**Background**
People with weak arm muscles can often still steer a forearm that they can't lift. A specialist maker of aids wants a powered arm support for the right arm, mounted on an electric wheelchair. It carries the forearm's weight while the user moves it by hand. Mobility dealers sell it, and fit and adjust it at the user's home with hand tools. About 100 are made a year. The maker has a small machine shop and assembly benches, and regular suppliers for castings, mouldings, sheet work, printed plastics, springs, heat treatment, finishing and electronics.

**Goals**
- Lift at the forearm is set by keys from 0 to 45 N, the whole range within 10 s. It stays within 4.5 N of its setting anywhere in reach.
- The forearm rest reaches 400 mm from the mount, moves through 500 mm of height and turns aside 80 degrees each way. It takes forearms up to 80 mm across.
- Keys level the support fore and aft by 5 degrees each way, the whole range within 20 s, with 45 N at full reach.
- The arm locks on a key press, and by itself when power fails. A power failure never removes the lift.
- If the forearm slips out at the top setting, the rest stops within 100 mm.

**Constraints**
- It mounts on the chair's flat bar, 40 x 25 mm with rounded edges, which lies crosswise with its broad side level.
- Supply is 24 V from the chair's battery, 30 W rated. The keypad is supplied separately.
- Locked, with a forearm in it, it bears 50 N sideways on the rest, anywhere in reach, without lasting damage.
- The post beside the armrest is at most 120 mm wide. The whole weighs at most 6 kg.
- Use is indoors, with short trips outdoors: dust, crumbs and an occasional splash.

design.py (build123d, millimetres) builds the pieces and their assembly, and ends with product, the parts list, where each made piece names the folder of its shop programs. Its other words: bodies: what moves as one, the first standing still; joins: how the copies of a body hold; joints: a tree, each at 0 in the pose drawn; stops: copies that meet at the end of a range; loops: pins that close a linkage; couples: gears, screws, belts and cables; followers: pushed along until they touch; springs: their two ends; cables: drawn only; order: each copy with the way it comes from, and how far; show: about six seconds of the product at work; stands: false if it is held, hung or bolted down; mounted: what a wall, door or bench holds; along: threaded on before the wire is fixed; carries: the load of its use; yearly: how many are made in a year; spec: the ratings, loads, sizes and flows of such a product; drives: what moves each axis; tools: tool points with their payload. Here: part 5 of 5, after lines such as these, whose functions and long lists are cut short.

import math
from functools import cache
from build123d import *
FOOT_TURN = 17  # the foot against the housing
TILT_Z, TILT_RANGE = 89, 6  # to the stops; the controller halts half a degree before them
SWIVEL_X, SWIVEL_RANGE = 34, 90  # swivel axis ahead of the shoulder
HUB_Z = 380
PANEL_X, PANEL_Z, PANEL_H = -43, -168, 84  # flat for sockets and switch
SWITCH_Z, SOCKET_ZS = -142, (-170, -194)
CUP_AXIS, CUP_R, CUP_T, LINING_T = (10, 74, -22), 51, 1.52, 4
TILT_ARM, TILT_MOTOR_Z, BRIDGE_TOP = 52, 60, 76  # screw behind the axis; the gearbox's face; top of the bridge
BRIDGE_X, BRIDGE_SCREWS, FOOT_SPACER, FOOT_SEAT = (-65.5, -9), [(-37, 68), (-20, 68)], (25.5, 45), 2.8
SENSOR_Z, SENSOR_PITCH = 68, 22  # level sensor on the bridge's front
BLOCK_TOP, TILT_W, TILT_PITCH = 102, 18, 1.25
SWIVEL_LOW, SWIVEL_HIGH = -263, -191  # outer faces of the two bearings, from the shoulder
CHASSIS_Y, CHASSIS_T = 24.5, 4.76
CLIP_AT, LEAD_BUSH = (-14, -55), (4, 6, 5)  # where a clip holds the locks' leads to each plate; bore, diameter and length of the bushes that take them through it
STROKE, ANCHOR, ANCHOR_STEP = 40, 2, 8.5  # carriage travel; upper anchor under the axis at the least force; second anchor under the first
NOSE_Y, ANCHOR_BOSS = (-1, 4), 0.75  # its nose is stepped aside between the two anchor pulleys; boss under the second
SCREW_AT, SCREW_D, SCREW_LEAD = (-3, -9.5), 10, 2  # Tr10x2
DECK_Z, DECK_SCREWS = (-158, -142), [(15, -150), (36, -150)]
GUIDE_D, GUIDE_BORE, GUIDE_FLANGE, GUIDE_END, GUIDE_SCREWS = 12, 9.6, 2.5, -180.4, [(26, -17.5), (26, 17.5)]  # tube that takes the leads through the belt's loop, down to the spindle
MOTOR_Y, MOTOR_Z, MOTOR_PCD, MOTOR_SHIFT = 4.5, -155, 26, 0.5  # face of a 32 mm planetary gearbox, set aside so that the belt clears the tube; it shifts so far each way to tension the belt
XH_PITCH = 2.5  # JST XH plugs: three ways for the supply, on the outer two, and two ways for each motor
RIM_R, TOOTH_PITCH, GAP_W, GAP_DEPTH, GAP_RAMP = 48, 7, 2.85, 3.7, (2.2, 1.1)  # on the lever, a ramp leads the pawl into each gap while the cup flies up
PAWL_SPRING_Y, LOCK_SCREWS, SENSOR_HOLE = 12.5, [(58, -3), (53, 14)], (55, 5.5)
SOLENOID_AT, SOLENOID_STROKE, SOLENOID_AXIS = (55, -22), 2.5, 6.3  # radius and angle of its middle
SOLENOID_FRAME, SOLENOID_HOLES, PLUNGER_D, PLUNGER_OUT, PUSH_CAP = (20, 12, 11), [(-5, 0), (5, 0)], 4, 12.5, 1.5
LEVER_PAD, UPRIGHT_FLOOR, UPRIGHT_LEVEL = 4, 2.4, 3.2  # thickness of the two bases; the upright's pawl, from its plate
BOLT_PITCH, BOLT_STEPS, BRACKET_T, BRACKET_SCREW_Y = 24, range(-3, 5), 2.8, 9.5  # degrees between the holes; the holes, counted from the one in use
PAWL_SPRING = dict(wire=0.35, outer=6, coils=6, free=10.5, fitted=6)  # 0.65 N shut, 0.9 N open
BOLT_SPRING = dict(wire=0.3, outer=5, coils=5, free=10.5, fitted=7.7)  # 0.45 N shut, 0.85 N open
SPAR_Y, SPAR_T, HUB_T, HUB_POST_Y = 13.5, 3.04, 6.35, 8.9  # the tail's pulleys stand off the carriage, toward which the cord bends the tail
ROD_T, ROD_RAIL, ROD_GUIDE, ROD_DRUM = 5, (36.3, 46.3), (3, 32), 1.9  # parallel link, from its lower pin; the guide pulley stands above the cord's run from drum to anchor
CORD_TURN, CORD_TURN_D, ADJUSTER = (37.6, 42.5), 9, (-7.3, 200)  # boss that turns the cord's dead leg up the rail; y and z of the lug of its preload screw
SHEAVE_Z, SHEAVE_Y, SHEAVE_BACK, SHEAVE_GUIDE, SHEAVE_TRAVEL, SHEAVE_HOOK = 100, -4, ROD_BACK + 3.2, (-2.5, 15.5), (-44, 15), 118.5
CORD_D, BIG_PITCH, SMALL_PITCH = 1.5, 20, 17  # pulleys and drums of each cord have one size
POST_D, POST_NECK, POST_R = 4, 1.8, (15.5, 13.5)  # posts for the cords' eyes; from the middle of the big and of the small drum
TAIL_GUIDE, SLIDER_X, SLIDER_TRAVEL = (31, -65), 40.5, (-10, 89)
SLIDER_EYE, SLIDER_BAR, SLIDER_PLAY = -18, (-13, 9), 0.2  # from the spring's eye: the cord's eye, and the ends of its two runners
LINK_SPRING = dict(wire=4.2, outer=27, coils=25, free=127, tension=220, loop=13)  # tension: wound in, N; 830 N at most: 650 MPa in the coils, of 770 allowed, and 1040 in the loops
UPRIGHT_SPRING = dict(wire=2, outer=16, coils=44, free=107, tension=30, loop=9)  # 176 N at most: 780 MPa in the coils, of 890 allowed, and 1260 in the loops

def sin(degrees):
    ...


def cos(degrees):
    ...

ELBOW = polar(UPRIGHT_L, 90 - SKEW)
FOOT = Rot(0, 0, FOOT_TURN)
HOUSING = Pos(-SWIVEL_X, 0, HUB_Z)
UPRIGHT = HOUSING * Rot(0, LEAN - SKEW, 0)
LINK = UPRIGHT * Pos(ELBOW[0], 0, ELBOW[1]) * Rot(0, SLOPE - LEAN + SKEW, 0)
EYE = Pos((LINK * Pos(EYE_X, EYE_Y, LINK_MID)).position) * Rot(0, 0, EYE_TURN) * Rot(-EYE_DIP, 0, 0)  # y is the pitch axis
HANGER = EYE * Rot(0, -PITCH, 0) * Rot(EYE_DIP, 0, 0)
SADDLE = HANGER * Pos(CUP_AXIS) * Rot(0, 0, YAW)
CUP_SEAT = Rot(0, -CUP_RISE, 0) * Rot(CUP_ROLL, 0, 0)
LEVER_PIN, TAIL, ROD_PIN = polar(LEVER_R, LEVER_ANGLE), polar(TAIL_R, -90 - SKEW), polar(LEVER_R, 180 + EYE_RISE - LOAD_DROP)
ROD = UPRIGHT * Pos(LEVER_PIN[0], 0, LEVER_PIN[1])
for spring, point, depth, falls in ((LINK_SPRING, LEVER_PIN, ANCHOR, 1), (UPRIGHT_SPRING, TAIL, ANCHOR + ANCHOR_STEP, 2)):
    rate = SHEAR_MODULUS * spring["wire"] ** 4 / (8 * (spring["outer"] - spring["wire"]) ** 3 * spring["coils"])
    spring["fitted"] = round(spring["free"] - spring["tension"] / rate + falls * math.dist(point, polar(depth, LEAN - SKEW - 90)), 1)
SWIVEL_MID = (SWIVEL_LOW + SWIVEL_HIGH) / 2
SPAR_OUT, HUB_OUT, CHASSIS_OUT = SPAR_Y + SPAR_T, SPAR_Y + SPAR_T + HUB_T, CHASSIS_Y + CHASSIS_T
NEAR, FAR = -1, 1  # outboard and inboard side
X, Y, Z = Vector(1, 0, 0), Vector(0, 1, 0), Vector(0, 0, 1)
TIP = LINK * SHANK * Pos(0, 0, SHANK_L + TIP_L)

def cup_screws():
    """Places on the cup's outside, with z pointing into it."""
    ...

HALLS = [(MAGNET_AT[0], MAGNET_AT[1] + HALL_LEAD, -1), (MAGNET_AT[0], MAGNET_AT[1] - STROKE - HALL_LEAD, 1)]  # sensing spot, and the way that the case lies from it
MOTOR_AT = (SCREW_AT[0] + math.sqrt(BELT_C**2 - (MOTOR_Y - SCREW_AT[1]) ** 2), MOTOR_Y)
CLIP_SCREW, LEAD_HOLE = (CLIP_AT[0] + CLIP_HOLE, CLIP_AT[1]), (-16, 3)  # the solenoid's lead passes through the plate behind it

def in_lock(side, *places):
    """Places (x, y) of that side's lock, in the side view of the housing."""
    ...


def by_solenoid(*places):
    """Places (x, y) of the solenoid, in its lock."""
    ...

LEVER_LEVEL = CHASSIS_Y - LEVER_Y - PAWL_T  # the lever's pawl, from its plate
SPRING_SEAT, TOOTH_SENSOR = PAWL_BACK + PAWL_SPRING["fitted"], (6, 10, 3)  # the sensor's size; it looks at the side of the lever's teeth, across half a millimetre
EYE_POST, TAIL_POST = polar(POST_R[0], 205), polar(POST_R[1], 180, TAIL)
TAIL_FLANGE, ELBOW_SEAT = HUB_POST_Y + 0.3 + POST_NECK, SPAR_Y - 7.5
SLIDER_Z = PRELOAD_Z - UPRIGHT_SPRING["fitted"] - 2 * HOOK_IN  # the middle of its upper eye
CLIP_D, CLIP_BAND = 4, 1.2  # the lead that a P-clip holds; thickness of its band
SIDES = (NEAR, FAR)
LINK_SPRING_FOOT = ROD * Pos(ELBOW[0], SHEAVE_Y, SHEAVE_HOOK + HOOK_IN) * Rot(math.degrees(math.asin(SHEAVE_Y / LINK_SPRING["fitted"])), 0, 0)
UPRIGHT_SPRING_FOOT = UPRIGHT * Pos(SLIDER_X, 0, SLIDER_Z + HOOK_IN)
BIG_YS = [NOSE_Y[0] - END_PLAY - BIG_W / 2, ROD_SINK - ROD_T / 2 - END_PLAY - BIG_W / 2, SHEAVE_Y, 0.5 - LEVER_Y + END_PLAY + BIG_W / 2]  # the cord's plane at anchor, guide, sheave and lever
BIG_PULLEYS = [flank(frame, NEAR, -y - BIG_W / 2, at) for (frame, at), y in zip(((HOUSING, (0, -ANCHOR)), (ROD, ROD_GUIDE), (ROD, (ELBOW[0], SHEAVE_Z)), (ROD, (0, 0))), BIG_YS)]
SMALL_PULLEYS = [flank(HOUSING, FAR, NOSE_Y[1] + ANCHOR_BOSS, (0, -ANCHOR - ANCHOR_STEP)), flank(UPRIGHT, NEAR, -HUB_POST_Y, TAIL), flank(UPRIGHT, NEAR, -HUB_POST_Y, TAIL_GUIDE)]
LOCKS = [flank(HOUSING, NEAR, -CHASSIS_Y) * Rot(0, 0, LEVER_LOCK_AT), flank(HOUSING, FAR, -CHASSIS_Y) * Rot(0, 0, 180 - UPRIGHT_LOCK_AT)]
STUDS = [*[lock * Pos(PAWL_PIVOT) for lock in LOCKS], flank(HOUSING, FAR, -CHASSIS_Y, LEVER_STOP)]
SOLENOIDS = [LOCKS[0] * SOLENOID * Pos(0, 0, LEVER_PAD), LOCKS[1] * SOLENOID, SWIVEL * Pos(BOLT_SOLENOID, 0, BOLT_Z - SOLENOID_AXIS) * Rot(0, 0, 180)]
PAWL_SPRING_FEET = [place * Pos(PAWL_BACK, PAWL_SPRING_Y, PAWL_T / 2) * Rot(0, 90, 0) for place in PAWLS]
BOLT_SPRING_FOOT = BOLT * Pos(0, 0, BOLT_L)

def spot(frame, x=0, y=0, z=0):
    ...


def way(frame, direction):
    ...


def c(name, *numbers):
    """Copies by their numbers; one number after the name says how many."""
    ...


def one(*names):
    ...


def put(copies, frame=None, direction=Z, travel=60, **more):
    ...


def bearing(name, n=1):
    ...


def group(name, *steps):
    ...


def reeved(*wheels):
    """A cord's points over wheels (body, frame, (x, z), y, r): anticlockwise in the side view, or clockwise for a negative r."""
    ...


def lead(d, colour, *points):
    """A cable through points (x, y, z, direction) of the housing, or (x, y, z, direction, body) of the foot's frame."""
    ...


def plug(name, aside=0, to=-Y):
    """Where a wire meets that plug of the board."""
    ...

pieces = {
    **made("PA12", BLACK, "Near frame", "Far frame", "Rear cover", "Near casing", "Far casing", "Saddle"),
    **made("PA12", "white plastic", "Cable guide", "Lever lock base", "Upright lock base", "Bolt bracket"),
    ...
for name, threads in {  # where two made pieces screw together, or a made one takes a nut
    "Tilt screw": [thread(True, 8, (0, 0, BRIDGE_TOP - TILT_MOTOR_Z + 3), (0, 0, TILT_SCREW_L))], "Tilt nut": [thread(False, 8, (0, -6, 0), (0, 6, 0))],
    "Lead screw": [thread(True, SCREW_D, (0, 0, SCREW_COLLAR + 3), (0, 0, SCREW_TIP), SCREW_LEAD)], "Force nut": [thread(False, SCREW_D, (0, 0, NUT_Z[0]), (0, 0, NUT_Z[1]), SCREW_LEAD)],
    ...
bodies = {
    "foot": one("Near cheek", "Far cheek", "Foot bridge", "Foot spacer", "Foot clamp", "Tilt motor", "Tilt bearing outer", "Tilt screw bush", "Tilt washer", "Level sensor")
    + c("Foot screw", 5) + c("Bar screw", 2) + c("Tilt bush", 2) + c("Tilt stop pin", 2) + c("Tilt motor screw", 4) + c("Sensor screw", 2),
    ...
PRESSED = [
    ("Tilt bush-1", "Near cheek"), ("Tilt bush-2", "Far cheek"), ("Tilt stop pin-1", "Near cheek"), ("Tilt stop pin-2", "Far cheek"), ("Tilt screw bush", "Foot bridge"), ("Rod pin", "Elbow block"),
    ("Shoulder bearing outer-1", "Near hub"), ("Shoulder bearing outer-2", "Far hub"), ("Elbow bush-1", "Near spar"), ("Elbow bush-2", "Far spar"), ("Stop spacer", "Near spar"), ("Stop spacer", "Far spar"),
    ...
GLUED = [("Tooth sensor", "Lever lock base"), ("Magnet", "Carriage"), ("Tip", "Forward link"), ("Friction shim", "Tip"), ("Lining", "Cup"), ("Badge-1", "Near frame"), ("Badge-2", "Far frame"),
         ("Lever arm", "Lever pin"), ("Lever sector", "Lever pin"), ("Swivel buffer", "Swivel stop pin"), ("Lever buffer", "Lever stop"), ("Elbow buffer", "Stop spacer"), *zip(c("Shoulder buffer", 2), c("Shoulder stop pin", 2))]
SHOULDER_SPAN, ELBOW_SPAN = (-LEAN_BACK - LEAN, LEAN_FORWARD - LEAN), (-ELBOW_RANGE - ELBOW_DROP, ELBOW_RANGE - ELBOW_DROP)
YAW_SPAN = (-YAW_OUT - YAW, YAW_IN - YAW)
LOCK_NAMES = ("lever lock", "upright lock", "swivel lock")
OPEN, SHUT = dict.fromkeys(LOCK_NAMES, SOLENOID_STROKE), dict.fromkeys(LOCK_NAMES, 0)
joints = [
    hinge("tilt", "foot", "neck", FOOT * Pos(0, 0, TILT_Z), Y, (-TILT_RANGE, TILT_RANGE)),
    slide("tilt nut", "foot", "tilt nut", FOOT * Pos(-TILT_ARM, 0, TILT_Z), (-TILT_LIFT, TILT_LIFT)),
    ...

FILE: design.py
def big_pulley_steps(n, screw_copy=None):
    """The pin is screwed into its seat; the pulley goes on with its bearing, and then the clip. The lever's pulley runs on the lever's pin."""
    place = BIG_PULLEYS[n - 1]
    pulley = [group(f"big pulley {n}", put(f"Big pulley-{n}"), put(f"Big pulley bearing-{n}", place, Z, 15)), put(f"@big pulley {n}", place, Z, 30)]
    return [put(f"Big pulley pin-{n}", place, Z, 20), put(screw_copy, place, -Z, 25), *pulley, put(f"Pulley clip-{n}", place, Z, 12)] if screw_copy else pulley


def small_pulley_steps(n):
    """Presses a pulley's bearing in, and then its pin."""
    place = SMALL_PULLEYS[n - 1]
    return [group(f"small pulley {n}", put(f"Small pulley-{n}"), put(bearing("Small pulley", n), place, Z, 15), put(f"Small pulley pin-{n}", place, Z, 25)), put(f"@small pulley {n}", place, Z, 30)]


def stud_steps(n, name):
    return [put(name, STUDS[n - 1], Z, 20), put(f"Stud washer-{n}", STUDS[n - 1], -Z, 15), put(f"Stud nut-{n}", STUDS[n - 1], -Z, 15)]


def lock_steps(n, name):
    """A pawl's lock on its plate; the spring is squeezed into its place."""
    lock = LOCKS[n - 1]
    return [put(f"{name} lock base", lock, Z, 20), put(c(f"{name} base screw", 2), lock, Z, 20), *stud_steps(n, f"{name} post"),
            put([f"Solenoid-{n}", f"Plunger-{n}"], lock, Z, 20), put(c(f"{name} solenoid screw", 2), lock, -Z, 20),
            *[put("Tooth sensor", lock, Z, 20)] * (name == "Lever"), put(f"Pawl-{n}", lock, Z, 20), put(f"Pawl clip-{n}", lock, -X, 10), put(f"Pawl spring-{n}", lock, Z, 15)]


def lug_steps(n):
    out = Y * SIDES[n - 1]
    return [put(f"Casing lug-{n}", UPRIGHT, out, 20), put(c("Lug screw", 2 * n - 1, 2 * n), UPRIGHT, -out, 20)]


def plate_steps(n):
    """A chassis plate with its stub axle and the shoulder's stop."""
    out = Y * SIDES[n - 1]
    return [put(("Near plate", "Far plate")[n - 1]), put(f"Stub axle-{n}", HOUSING, out, 35), put(c("Axle screw", 3 * n - 2, 3 * n), HOUSING, out, 20), put(f"Shoulder stop pin-{n}", HOUSING, out, 20), put(f"Shoulder buffer-{n}", HOUSING, -out, 20),
            put(c("Lead bush", n, 2 * n - 1), HOUSING, out, 15), put(f"Cable clip-{n}", HOUSING, out, 15), put(f"Clip screw-{n}", HOUSING, out, 15)]


order = [
    put(one("Tilt motor", "Tilt motor shaft")), put("Tilt washer", FOOT), put("Tilt screw", FOOT), put("Small set screw", FOOT, -X, 20), put(bearing("Tilt"), FOOT),
    group("bridge", put("Foot bridge"), put("Tilt screw bush", FOOT, Z, 15), put("Level sensor", FOOT, X, 20), put(c("Sensor screw", 2), FOOT, X, 20)),
    put("@bridge", FOOT), put(c("Tilt motor screw", 4), FOOT, Z, 40), put("Tilt nut", FOOT, Z, 25),
    group("neck", put("Tilt block"), put("Tilt pin-1", FOOT, -Y, 25), put("Tilt pin-2", FOOT, Y, 25), put("Spindle", FOOT, Z, 20), put(c("Flange screw", 4), FOOT, Z, 100)), put("@neck", FOOT, X, 110),
    group("near cheek", put("Near cheek"), put(one("Tilt bush", "Tilt stop pin"), FOOT, Y, 20)), put("@near cheek", FOOT, -Y, 30), put("Foot spacer", FOOT, Y),
    group("clamp", put("Foot clamp"), put(c("Bar screw", 2), FOOT, X, 25)), put("@clamp", FOOT, Y),
    group("far cheek", put("Far cheek"), put(one("Tilt bush-2", "Tilt stop pin-2"), FOOT, -Y, 20)), put("@far cheek", FOOT, Y, 30), put(c("Foot screw", 5), FOOT, Y),
    group("swivel housing", put("Swivel housing"), put(bearing("Swivel", 1), HOUSING, -Z, 25), put(c("Chassis dowel", 2), HOUSING, -Y, 15), put("Chassis dowel-4", HOUSING, Y, 15)), put("@swivel housing", HOUSING, Z, 95),
    put("Stop collar", FOOT, Z, 80), put("Swivel stop pin", FOOT, -X, 30), put("Swivel buffer", FOOT, -X, 20),
    put(bearing("Swivel", 2), HOUSING, Z, 30), put("Spindle nut", HOUSING, Z, 20),
    group("swivel lock", put("Bolt bracket"),
          group("bolt", put(one("Solenoid-3", "Plunger-3")), put("Bolt spring", HOUSING, X, 20), put("Swivel bolt", HOUSING, X, 20), put("Bolt pin", HOUSING, Y, 10)),
          put("@bolt", HOUSING, -X, 30), put(c("Swivel solenoid screw", 2), HOUSING, -Z, 15)),
    put("@swivel lock", HOUSING, -X, 30), put(c("Bracket screw", 2), HOUSING, -X, 40),
    group("near plate", *plate_steps(1), put(one("Rail") + c("Rail block", 2), HOUSING, Y, 30), put(c("Rail screw", 5), HOUSING, -Y, 20), put(c("Limit switch", 2), HOUSING, Y, 30), put(c("Limit switch screw", 4), HOUSING, Y, 30),
          *stud_steps(3, "Lever stop"), put("Lever buffer", HOUSING, Y, 20), *lock_steps(2, "Upright")),
    put("@near plate", HOUSING, -Y), put(c("Chassis screw", 4), HOUSING, -Y, 20),
    group("near spar", put("Near hub"), put(bearing("Shoulder", 1), UPRIGHT, -Y, 15), put("Near spar", UPRIGHT, Y, 20), *lug_steps(1), put(one("Short hub screw", "Stop pin"), UPRIGHT, Y, 20),
          put(one("Hub spacer", "Spar tube"), UPRIGHT, Y, 20), put(one("Hub screw") + c("Tube hub screw", 2) + c("Tube screw", 3), UPRIGHT, -Y, 30),
          group("upright spring", put("Spring bridge"), put("Preload screw-1", UPRIGHT, -Z, 30), put("Preload nut", UPRIGHT, Z, 20), put("Upright spring", UPRIGHT, -Z, 30), put("Slider", UPRIGHT, -Z, 30)),
          put("@upright spring", UPRIGHT, Z, 320), put(one("Spar screw-1", "Stop pin-2"), UPRIGHT, -Y, 20),
          put("Stop spacer", UPRIGHT, Y, 20), put("Elbow buffer", UPRIGHT, Y, 35), put("Elbow bush-1", UPRIGHT, -Y, 20)),
    put("@near spar", HOUSING, Y),
    group("near lever arm", put("Lever arm-1"), put(bearing("Lever", 1), HOUSING, -Y, 15)), put("@near lever arm", HOUSING, Y),
    group("force drive", put("Drive deck"), put(bearing("Screw", 2), HOUSING, -Z, 20), put("Bearing spacer-2", HOUSING, Z, 20), put(bearing("Screw", 1), HOUSING, Z, 20),
          put("Chassis dowel-3", HOUSING, -Y, 15), put("Chassis dowel-5", HOUSING, Y, 15), put(one("Force motor", "Force motor shaft"), HOUSING, Z, 50),
          put(c("Force motor screw", 4), HOUSING, -Z, 30), put("Cable guide", HOUSING, -Z, 20), put(c("Guide screw", 2), HOUSING, -Z, 30), put("Cable tie", in_place="tied"),
          put("Lead screw", HOUSING), put("Bearing spacer-1", HOUSING, -Z, 40), put(one("Screw pulley", "Motor pulley"), HOUSING, -Z, 40),
          put("Set screw-1", HOUSING, X, 12), put("Small set screw-2", HOUSING, X, 20), put("Lead screw nut", HOUSING, -Z, 20), put("Belt", in_place="wound"),
          group("carriage", put("Carriage"), put("Force nut", HOUSING, -Y, 30), put("Magnet", HOUSING, -Y, 20), *big_pulley_steps(1, "Anchor screw"), *small_pulley_steps(1)),
          put("@carriage", HOUSING, Z, 30)),
    put("@force drive", HOUSING, Y, 70), put(c("Chassis screw", 5, 6), HOUSING, -Y, 20), put(c("Carriage screw", 8), HOUSING, Y, 40),
    group("linkage", put("Parallel link"), put(c("Rod bearing", 2), ROD, Y, 15), put("Cord post-1", ROD, -Y, 15), *big_pulley_steps(2, "Pulley screw-1"),
          put("Preload screw-2", ROD, -Z, 30), put("Preload nut-2", ROD, Z, 20),
          put("Link spring", path=[way(ROD, -14 * Z), way(ROD, 30 * Y)]),
          group("sheave block", put("Sheave block"), *big_pulley_steps(3, "Pulley screw-2")), put("@sheave block", path=[way(ROD, -12 * Z), way(ROD, 30 * Y)]), put("Guide pin", ROD, Y, 15),
          put(one("Keeper washer", "Cord washer"), ROD, -Y, 15), put(one("Keeper screw", "Short screw"), ROD, -Y, 20),
          put("Lever pin", ROD, Y, 30), *big_pulley_steps(4),
          group("elbow block", put("Elbow block"), put(bearing("Elbow", 1), LINK, -Y, 20), put("Elbow spacer", LINK, Y, 30), put(bearing("Elbow", 2), LINK, Y, 20)), put("@elbow block", ROD, Z), put("Rod pin", LINK, Y, 40)),
    put("@linkage", HOUSING, Y), put("Elbow pin", HOUSING, Y),
    # The far hub and the lever's sector go onto their stub axle on the bench: a sleeve pushes each inner ring, and the axle's outer end stands on the anvil.
    group("far side", *plate_steps(2), *lock_steps(1, "Lever"),
          group("far spar", put("Far hub"), put(bearing("Shoulder", 2), UPRIGHT, Y, 15), *small_pulley_steps(2), *small_pulley_steps(3), put("Cord post-2", UPRIGHT, -Y, 15), put("Far spar", UPRIGHT, -Y, 30),
                *lug_steps(2), put("Short hub screw-2", UPRIGHT, -Y, 20), put("Elbow bush-2", UPRIGHT, Y, 20)),
          put("@far spar", HOUSING, -Y, 40),
          group("lever sector", put("Lever sector"), put(bearing("Lever", 2), HOUSING, Y, 15)), put("@lever sector", HOUSING, -Y, 30)),
    put("@far side", HOUSING, Y, 40), put(c("Chassis screw", 7, 12), HOUSING, Y, 20), put(one("Hub screw-2", "Spar screw-2") + c("Tube hub screw", 3, 4) + c("Tube screw", 4, 6), HOUSING, Y, 30),
    group("board", put("Board"), put(c("Board standoff", 4), HOUSING, Y, 20), put(c("Board nut", 4), HOUSING, -Y, 20)), put("@board", HOUSING, -X, 90), put(c("Board screw", 4), HOUSING, Y, 20),
    *[step for n, side in enumerate(SIDES, 1) for step in (put(f"Sector-{n}", LINK, Y * side, 20), put(f"Sector screw-{n}", LINK, Y * side, 20))],
    group("forward link", put("Forward link"), group("tip", put("Tip"), put(bearing("Cup", 1), EYE, -Y, 30), put("Cup sleeve", EYE, -Y, 30), put(bearing("Cup", 2), EYE, -Y, 30), put("Friction shim", EYE, Y, 15)),
          put("@tip", TIP, Z, 35), put("Set screw-2", LINK, -Z, 15)),
    put("@forward link", LINK, Z, 50), put(c("Fork screw", 2), LINK, -Y, 30), put(c("Fork screw", 3, 4), LINK, Y, 30),
    put("Cup pivot", EYE, -Y, 45), group("cup spacer", put("Cup spacer"), put("Friction washer", EYE, -Y, 10)), put("@cup spacer", EYE, Y, 25), put("Hanger", EYE, Y, 70), put("Pivot washer", EYE, Y, 20), put("Pivot nut", EYE, Y, 20), put("Heel block", HANGER, Y, 20), put(c("Bright screw", 2), HANGER, -Y, 45),
    group("carrier", put("Carrier"), put("Yaw stop pin", HANGER, -Z, 15), put("Yaw sleeve", HANGER, Z, 15), put("Thrust washer", HANGER, Z, 15),
          group("saddle", put("Saddle"), put(c("Saddle insert", 2), SADDLE * CUP_SEAT * cup_screws()[0], Z, 20)), put("@saddle", HANGER, Z, 20),
          put("Yaw washer", HANGER, Z, 20), put("Yaw screw", HANGER, Z, 35), put("Yaw nut", HANGER, -Z, 20),
          *[put(copies, SADDLE * CUP_SEAT * cup_screws()[0], Z, 80) for copies in ("Cup", c("Cup screw", 2))], put("Lining", SADDLE * CUP_SEAT, Z, 80)),
    put("@carrier", HANGER, -Z, 70), put(c("Carrier screw", 2), HANGER, Z, 15), put("Heel screw", HANGER, -Z, 25),
    *[step for n, side, half, cap in ((1, NEAR, "Near casing", "Elbow cap"), (2, FAR, "Far casing", "Elbow screw"))
      for step in (put(half, HOUSING, Y * side), put(one(f"Casing screw-{n}", f"Drum screw-{n}", cap), HOUSING, Y * side, 35))],
    group("rear cover", put("Rear cover"), put(one("Keypad socket", "Supply socket"), HOUSING, X, 120), put(c("Socket nut", 2), HOUSING, -X, 20), put("Switch", HOUSING, -X, 30)),
    put("@rear cover", HOUSING, -X, 140),
    *[put([f"Upper cover screw-{n}", f"Lower cover screw-{n}"], HOUSING, Y * side, 30) for n, side in enumerate(SIDES, 1)],
    put("Far frame", HOUSING, Y), put("Near frame", HOUSING, -Y), put("Collar nut", HOUSING, Y, 30), put("Collar screw", HOUSING, -Y, 70),
    *[step for n, side in enumerate(SIDES, 1) for step in (put([f"Toe screw-{n}", f"Badge screw-{n}"], HOUSING, Y * side, 30), put(f"Badge-{n}", HOUSING, Y * side, 15))],
]

BIG, SMALL, ON_POST, DRUM_Y, TAIL_Y = BIG_PITCH / 2, SMALL_PITCH / 2, POST_D / 2 + 0.3 + CORD_D / 2, -(ROD_T + POST_NECK) / 2, TAIL_FLANGE - POST_NECK / 2
UPRIGHT_CORD = reeved(("upright", UPRIGHT, TAIL_POST, TAIL_Y, ON_POST), ("upright", UPRIGHT, TAIL, TAIL_Y, SMALL), ("carriage", HOUSING, (0, -ANCHOR - ANCHOR_STEP), NOSE_Y[1] + ANCHOR_BOSS + 2.5, SMALL),
                      ("upright", UPRIGHT, TAIL, HUB_POST_Y - 2.5, SMALL), ("upright", UPRIGHT, TAIL_GUIDE, HUB_POST_Y - 2.5, SMALL), ("slider", UPRIGHT, (SLIDER_X, SLIDER_Z + SLIDER_EYE - 4.5), 0, 0))
LINK_CORD = reeved(("parallel link", ROD, EYE_POST, DRUM_Y, -ON_POST), ("parallel link", ROD, (0, 0), DRUM_Y, -BIG), ("carriage", HOUSING, (0, -ANCHOR), BIG_YS[0], -BIG), ("parallel link", ROD, (0, 0), BIG_YS[3], -BIG),
                   ("parallel link", ROD, ROD_GUIDE, BIG_YS[1], BIG), ("sheave block", ROD, (ELBOW[0], SHEAVE_Z), SHEAVE_Y, -BIG),
                   ("parallel link", ROD, CORD_TURN, SHEAVE_Y, (CORD_TURN_D + CORD_D) / 2), ("parallel link", ROD, (sum(ROD_RAIL) / 2, ADJUSTER[1] - 19.5), ADJUSTER[0], 0))
PIN_X, TAG_X, WIRE, SIGNAL, LEAD_R = PANEL_X + 10, PANEL_X + 14, 1.4, 2, 46.3
COIL_LEAD = (-SOLENOID_FRAME[0] / 2, 4.5, 4)  # where it leaves a solenoid
CAP_X, CAP_Z = 66 - TILT_ARM, TILT_MOTOR_Z - 0.1  # where the leads leave the tilt motor


def down_spindle(u, v):
    """The way of one lead of the bundle, u and v from its middle: through the tie, the guide and the spindle."""
    return [(SWIVEL_X + u, v - 1.5, DECK_Z[1] - 4, -Z), (SWIVEL_X + u, v - 1.5, DECK_Z[0], -Z), (SWIVEL_X + u, v, GUIDE_END, -Z), (SWIVEL_X + u, v, SWIVEL_HIGH, -Z),
            (1.5 + u, v, HUB_Z + SWIVEL_MID, -Z, "neck"), (1.5 + u, v, BLOCK_TOP, -Z, "neck"), (1.5 + u, v, 79, -Z, "neck")]


def in_place(frame, at, direction):
    """A lead's point and direction in that frame, as the housing sees them."""
    return (*spot(HOUSING.inverse() * frame, *at), way(HOUSING.inverse() * frame, direction))


def over_plate(side, hole, turns, lift=0):
    """A lock's lead goes out through that hole of its plate, round the plate's outer face, where tape holds it, through the clip, and in round the rear edge."""
    ((x, z),), y, clip_y = in_lock(side, hole), side * (CHASSIS_OUT + 1.2 + lift), side * (CHASSIS_OUT + CLIP_BAND + 1.05 + 0.95 * lift)
    arc = [(LEAD_R * cos(a), y, LEAD_R * sin(a), (-sin(a), 0, cos(a))) for a in turns]
    return [(x, side * (CHASSIS_OUT - 1), z, Y * side), *arc, (CLIP_AT[0], clip_y, CLIP_AT[1] + 5.5, -Z), (CLIP_AT[0], clip_y, CLIP_AT[1] - 5, -Z), (-28, y, -79 - lift, (-1, 0, -1)),
            (-33.5, side * CHASSIS_Y, -86 - lift, (0, -side, -0.5))]


leads = [
    lead(WIRE, "red", (PANEL_X + 10, 2.3, SOCKET_ZS[1] + 1.4, X), (-22, 5, -180, Z), (-21, 4, -156, Z), (TAG_X, 0, SWITCH_Z - 3.5, -X)),
    lead(WIRE, "red", (TAG_X, 0, SWITCH_Z + 3.5, X), (-24.5, 4.5, -137.5, (0.5, 1, 0)), plug("J1", -XH_PITCH, Y)),
    lead(WIRE, "black", (PIN_X, -2.3, SOCKET_ZS[1] + 1.4, X), (-19, 3, -181, Z), (-17, 5, -150, Z), (-14, 6, -139, (0.3, 0.5, 1)), plug("J1", XH_PITCH, Y)),
    lead(1, "grey", (PIN_X, 0, SOCKET_ZS[0], X), (-14, 11, -164, (1, 0.3, 0.7)), (-7, 12, -150, Z), (0, 7, -139, (1, -0.3, 0.6)), plug("J6", 0, Y)),
    *[lead(WIRE, colour, plug("J2", k * XH_PITCH / 2), (33, 8 + k * 1.25, -95.5, X), (47, MOTOR_Y + 14.5, -94 + k, (1, 0.7, 0.1)), (64, MOTOR_Y + 18, -84 + k, (0.8, 0, 1)), (72, MOTOR_Y + 13, -65 + k, (0.1, -0.6, 1)),
           (65, MOTOR_Y + 11 + min(k, 0) * 14, -60, (-1, min(k, 0), 0)), (MOTOR_AT[0], MOTOR_Y + 10.5 * k, MOTOR_Z + 89.5, -Z)) for k, colour in ((1, "red"), (-1, "black"))],
    *[lead(WIRE, colour, plug("J3", k * XH_PITCH / 2), (28 + k * 1.25, 6, -136, (0.6, -1, -0.4)), *down_spindle(1.1, 0.75 * k), (CAP_X, 2 * k, CAP_Z - 0.2, -Z, "foot")) for k, colour in ((1, "red"), (-1, "black"))],
    lead(SIGNAL, "grey", plug("J8"), (36, 7, -128, (-0.2, -0.5, -1)), *down_spindle(-0.6, 1.1), (CAP_X - 2, 0, CAP_Z, -Z, "foot")),
    lead(SIGNAL, "black", plug("J9"), (39.5, 6, -116, (0, -0.3, -1)), (39, 3.5, -137, (-0.4, -0.4, -1)), *down_spindle(-0.6, -1.1), (BRIDGE_X[1] + 5, -1.1, SENSOR_Z, (-1, 0, -0.6), "foot")),
    *[lead(SIGNAL, "black", (x - 8, 1.5 - CHASSIS_Y, z + 11.5 * k, -X), (-34, -14, (z + 11.5 * k + plug(name)[2]) / 2, Y), (-28, 4, plug(name)[2], (0.5, 1, 0)), plug(name, 0, Y)) for (x, z, k), name in zip(HALLS, ("J4", "J5"))],
    lead(SIGNAL, "blue", in_place(SOLENOIDS[0], COIL_LEAD, -X), *over_plate(FAR, *by_solenoid(LEAD_HOLE), (180, 205, 228, 246)), (-24, 9, -93, (1, -0.3, -0.4)), plug("J10", 0, Y)),
    lead(SIGNAL, "blue", in_place(SOLENOIDS[1], COIL_LEAD, -X), *over_plate(NEAR, *by_solenoid(LEAD_HOLE), (223, 246)), (-37, -4, -102, (0, 1, -1)), (-31, 7, -123, (1, 0.5, -0.5)), plug("J11", 0, Y)),
    lead(SIGNAL, "blue", in_place(SOLENOIDS[2], (COIL_LEAD[0], -COIL_LEAD[1], COIL_LEAD[2]), -X), (-1.5, 8, -210, (0, 0.5, 1)), (-5, 13, -195, Z), (-6, 17, -160, (0.2, 0, 1)), (-3, 16, -146, (0.5, -0.5, 1)), (9, 6, -139, (1, -0.2, 0.2)), plug("J12", 0, Y)),
    lead(SIGNAL, "grey", in_place(LOCKS[0], (RIM_R + TOOTH_SENSOR[0] / 2, 3, LEVER_LEVEL - 1.3), X), in_place(LOCKS[0], (*SENSOR_HOLE, LEVER_PAD), -Z), *over_plate(FAR, SENSOR_HOLE, (226, 246), 2), (-18, 7, -99, (1, -0.1, 0)), plug("J13", 0, Y)),
]

product = {
    "name": "Powered arm support",
    "yearly": 100,
    "pieces": pieces,
    "bodies": bodies,
    "joins": [[*one(*pair), "press"] for pair in PRESSED] + [[*one(*pair), "glue"] for pair in GLUED] + [[*one("Switch", "Rear cover"), "snap"], [*one("Cable tie", "Cable guide"), "tie"]],
    "joints": joints,
    "stops": [*[{"joint": "tilt", "at": side * TILT_RANGE, "between": one("Tilt block", "Tilt stop pin")} for side in SIDES],
              *[{"joint": "swivel", "at": FOOT_TURN + side * SWIVEL_RANGE, "between": one("Swivel buffer", "Swivel housing")} for side in SIDES],
              *[{"joint": "shoulder", "at": at, "between": one("Near hub", "Shoulder buffer")} for at in SHOULDER_SPAN],
              *[{"joint": "elbow", "at": round(at, 2), "between": one(name, "Elbow buffer")} for at, name in zip(ELBOW_SPAN, ("Elbow block", "Forward link"))],
              *[{"joint": "cup yaw", "at": at, "between": one("Saddle", "Yaw stop pin")} for at in YAW_SPAN],
              *[{"joint": name, "at": at, "between": [f"Plunger-{n}", f"Solenoid-{n}"]} for n, name in enumerate(LOCK_NAMES, 1) for at in (0, SOLENOID_STROKE)]],
    "followers": [{"joint": name, "between": [f"Pawl-{n}", f"Plunger-{n}"], "toward": -1} for n, name in enumerate(("lever pawl", "upright pawl"), 1)],
    "loops": [{"between": ["parallel link", "forward link"], "at": spot(LINK, ROD_PIN[0], 0, ROD_PIN[1]), "axis": [0, 1, 0]},
              {"between": ["neck", "tilt nut"], "type": "slot", "at": spot(FOOT, -TILT_ARM, 0, TILT_Z), "axis": way(FOOT, Y), "along": way(FOOT, X)}],
    "couples": [{"follows": "tilt screw", "drive": "tilt nut", "ratio": -360 / TILT_PITCH, "between": one("Tilt screw", "Tilt nut")},
                {"follows": "lead screw", "drive": "force", "ratio": -360 / SCREW_LEAD, "between": one("Lead screw", "Force nut")},
                {"follows": "force motor", "drive": "lead screw", "between": one("Motor pulley", "Screw pulley"), "belt": "Belt-1"},
                {"follows": "slider", "drive": "force", "ratio": -1.51, "cable": True},
                {"follows": "sheave block", "drive": "force", "ratio": 0.81, "cable": True}],

    "springs": [{"copy": "Upright spring-1", "from": ["upright", spot(UPRIGHT_SPRING_FOOT, z=UPRIGHT_SPRING["fitted"])], "to": ["slider", spot(UPRIGHT_SPRING_FOOT)]},
                {"copy": "Link spring-1", "from": ["parallel link", spot(LINK_SPRING_FOOT, z=LINK_SPRING["fitted"])], "to": ["sheave block", spot(LINK_SPRING_FOOT)]},
                {"copy": "Bolt spring-1", "from": ["housing", spot(BOLT_SPRING_FOOT, z=BOLT_SPRING["fitted"])], "to": ["swivel bolt", spot(BOLT_SPRING_FOOT)]},
                *[{"copy": f"Pawl spring-{n}", "from": ["housing", spot(foot, z=PAWL_SPRING["fitted"])], "to": [name, spot(foot)]} for n, name, foot in zip((1, 2), ("lever pawl", "upright pawl"), PAWL_SPRING_FEET)]],
    # Supply: 24 V from the chair's battery, 2.9 A at most, by the supply socket, the switch (it stops both motors and shuts the locks) and J1 to the board's 3 A fuse. The chair's lead has a 5 A fuse at the battery.
    # J1 alone has three ways in its series, with the middle one empty: the supply's plug is too wide for either motor's header.
    # Rails on the board: 24 V for both bridges and the solenoids; 3.3 V, 30 mA, for the controller, the encoder, the level sensor, the tooth sensor and the limit switches. The free joints have no motors.
    # Force motor: DRV8870 bridge, limited to 1.8 A, J2; the controller reads its shunt, and cuts it at a stall. Tilt motor: DRV8871 bridge, limited to 0.6 A, J3. Both screws lock themselves.
    # Solenoids of the lever's, the upright's and the swivel's lock: a transistor and a diode each, J10 to J12. They are pulled in one after the other with 24 V, 0.5 A, for 50 ms, and held at a quarter of that, 0.75 W.
    # The locks shut by the lock key, with the force wound down, and without power: at any setting, in steps of 7 degrees, the swivel in steps of 24. A loaded tooth stays in until the arm is in balance again.
    # Tooth sensor: J13. When the forearm leaves the cup and the lever rises faster than 2.5 rad/s, the locks shut, and the pawl catches the cup within some 50 mm: at the top setting 2.5 J, and 1.4 kN in the parallel link, which bears 2.
    # Tilt encoder: J8. It gives the angle to the foot, homed on the rear stop and stored, and ends the tilt half a degree before each stop; the stops bear the stalled motor.
    # Level sensor: J9. It sits on the foot, so the swivel doesn't turn it; its reading and the encoder's add up to the spindle's lean.
    # These three leads are tied to the guide that takes them past the belt, and twist in a sleeve down the hollow spindle, whose bore passes their plugs.
    # Limit switches of the carriage: Hall sensors, J4 and J5. Each closes within 0.7 of its end of the stroke, and stays closed over the 3 that are free beyond it.
    # Keypad (more, less, tilt forward, tilt back, level, lock): keypad socket, ribbon, J6. The keypad and the chair's lead are sold apart.
    # Cords: pre-stretched braid of creep-resistant HMPE, 2.5 kN at break against 420 N, made for pulleys of 10 diameters. Each end is a sewn eye, on a post, the slider or a preload screw.
    "cables": [{"d": CORD_D, "finish": "grey HMPE braid", "through": cord} for cord in (UPRIGHT_CORD, LINK_CORD)] + leads,
    "order": order,
    "drives": [{"joint": "tilt", "by": one("Tilt motor", "Tilt motor shaft"), "rated": 31, "peak": 60, "speed": 0.69, "brake": False},  # 0.5 N m on M8 gives 600 N, 52 from the axis
               {"joint": "force", "by": one("Force motor", "Force motor shaft"), "rated": 1100, "peak": 1800, "speed": 4.7, "brake": False},  # 1.15 N m on Tr10x2; the cords pull 800 N at most
               *[{"joint": name, "by": [f"Solenoid-{n}", f"Plunger-{n}"], "rated": 1, "peak": 2.3, "speed": 100, "brake": False} for n, name in enumerate(LOCK_NAMES, 1)]],  # held in, and at the start of the pull
    "tools": [{"on": "Cup-1", "at": spot(SADDLE * CUP_SEAT, z=-CUP_R), "payload_kg": 4.5}],
    "show": [{"move": {"force": -28, "tilt": 3.5}, "seconds": 1.1}, {"move": OPEN, "seconds": 0.2},
             {"move": {"shoulder": -5 * TOOTH_PITCH, "elbow": -2 * TOOTH_PITCH, "cup pitch": 25, "swivel": BOLT_PITCH, "cup yaw": 55}, "seconds": 1.5}, {"move": SHUT, "seconds": 0.3}, {"move": OPEN, "seconds": 0.3},
             {"move": {"shoulder": -TOOTH_PITCH, "elbow": 2 * TOOTH_PITCH, "cup pitch": 0, "swivel": -2 * BOLT_PITCH, "cup yaw": -12}, "seconds": 1.5}, {"move": {"shoulder": 0, "elbow": 0, "swivel": 0, "cup yaw": 0}, "seconds": 1},
             {"move": {**SHUT, "force": 0, "tilt": 0}, "seconds": 0.9}],
    "carries": [{"on": ["Saddle-1"], "newtons": 45}],  # on the springs, with the carriage at the end of its stroke, or on the locks
    "stands": False,
    "mounted": one("Near cheek", "Far cheek"),
    "spec": {"grams": 4900, "volts": 24, "watts": 30},
}
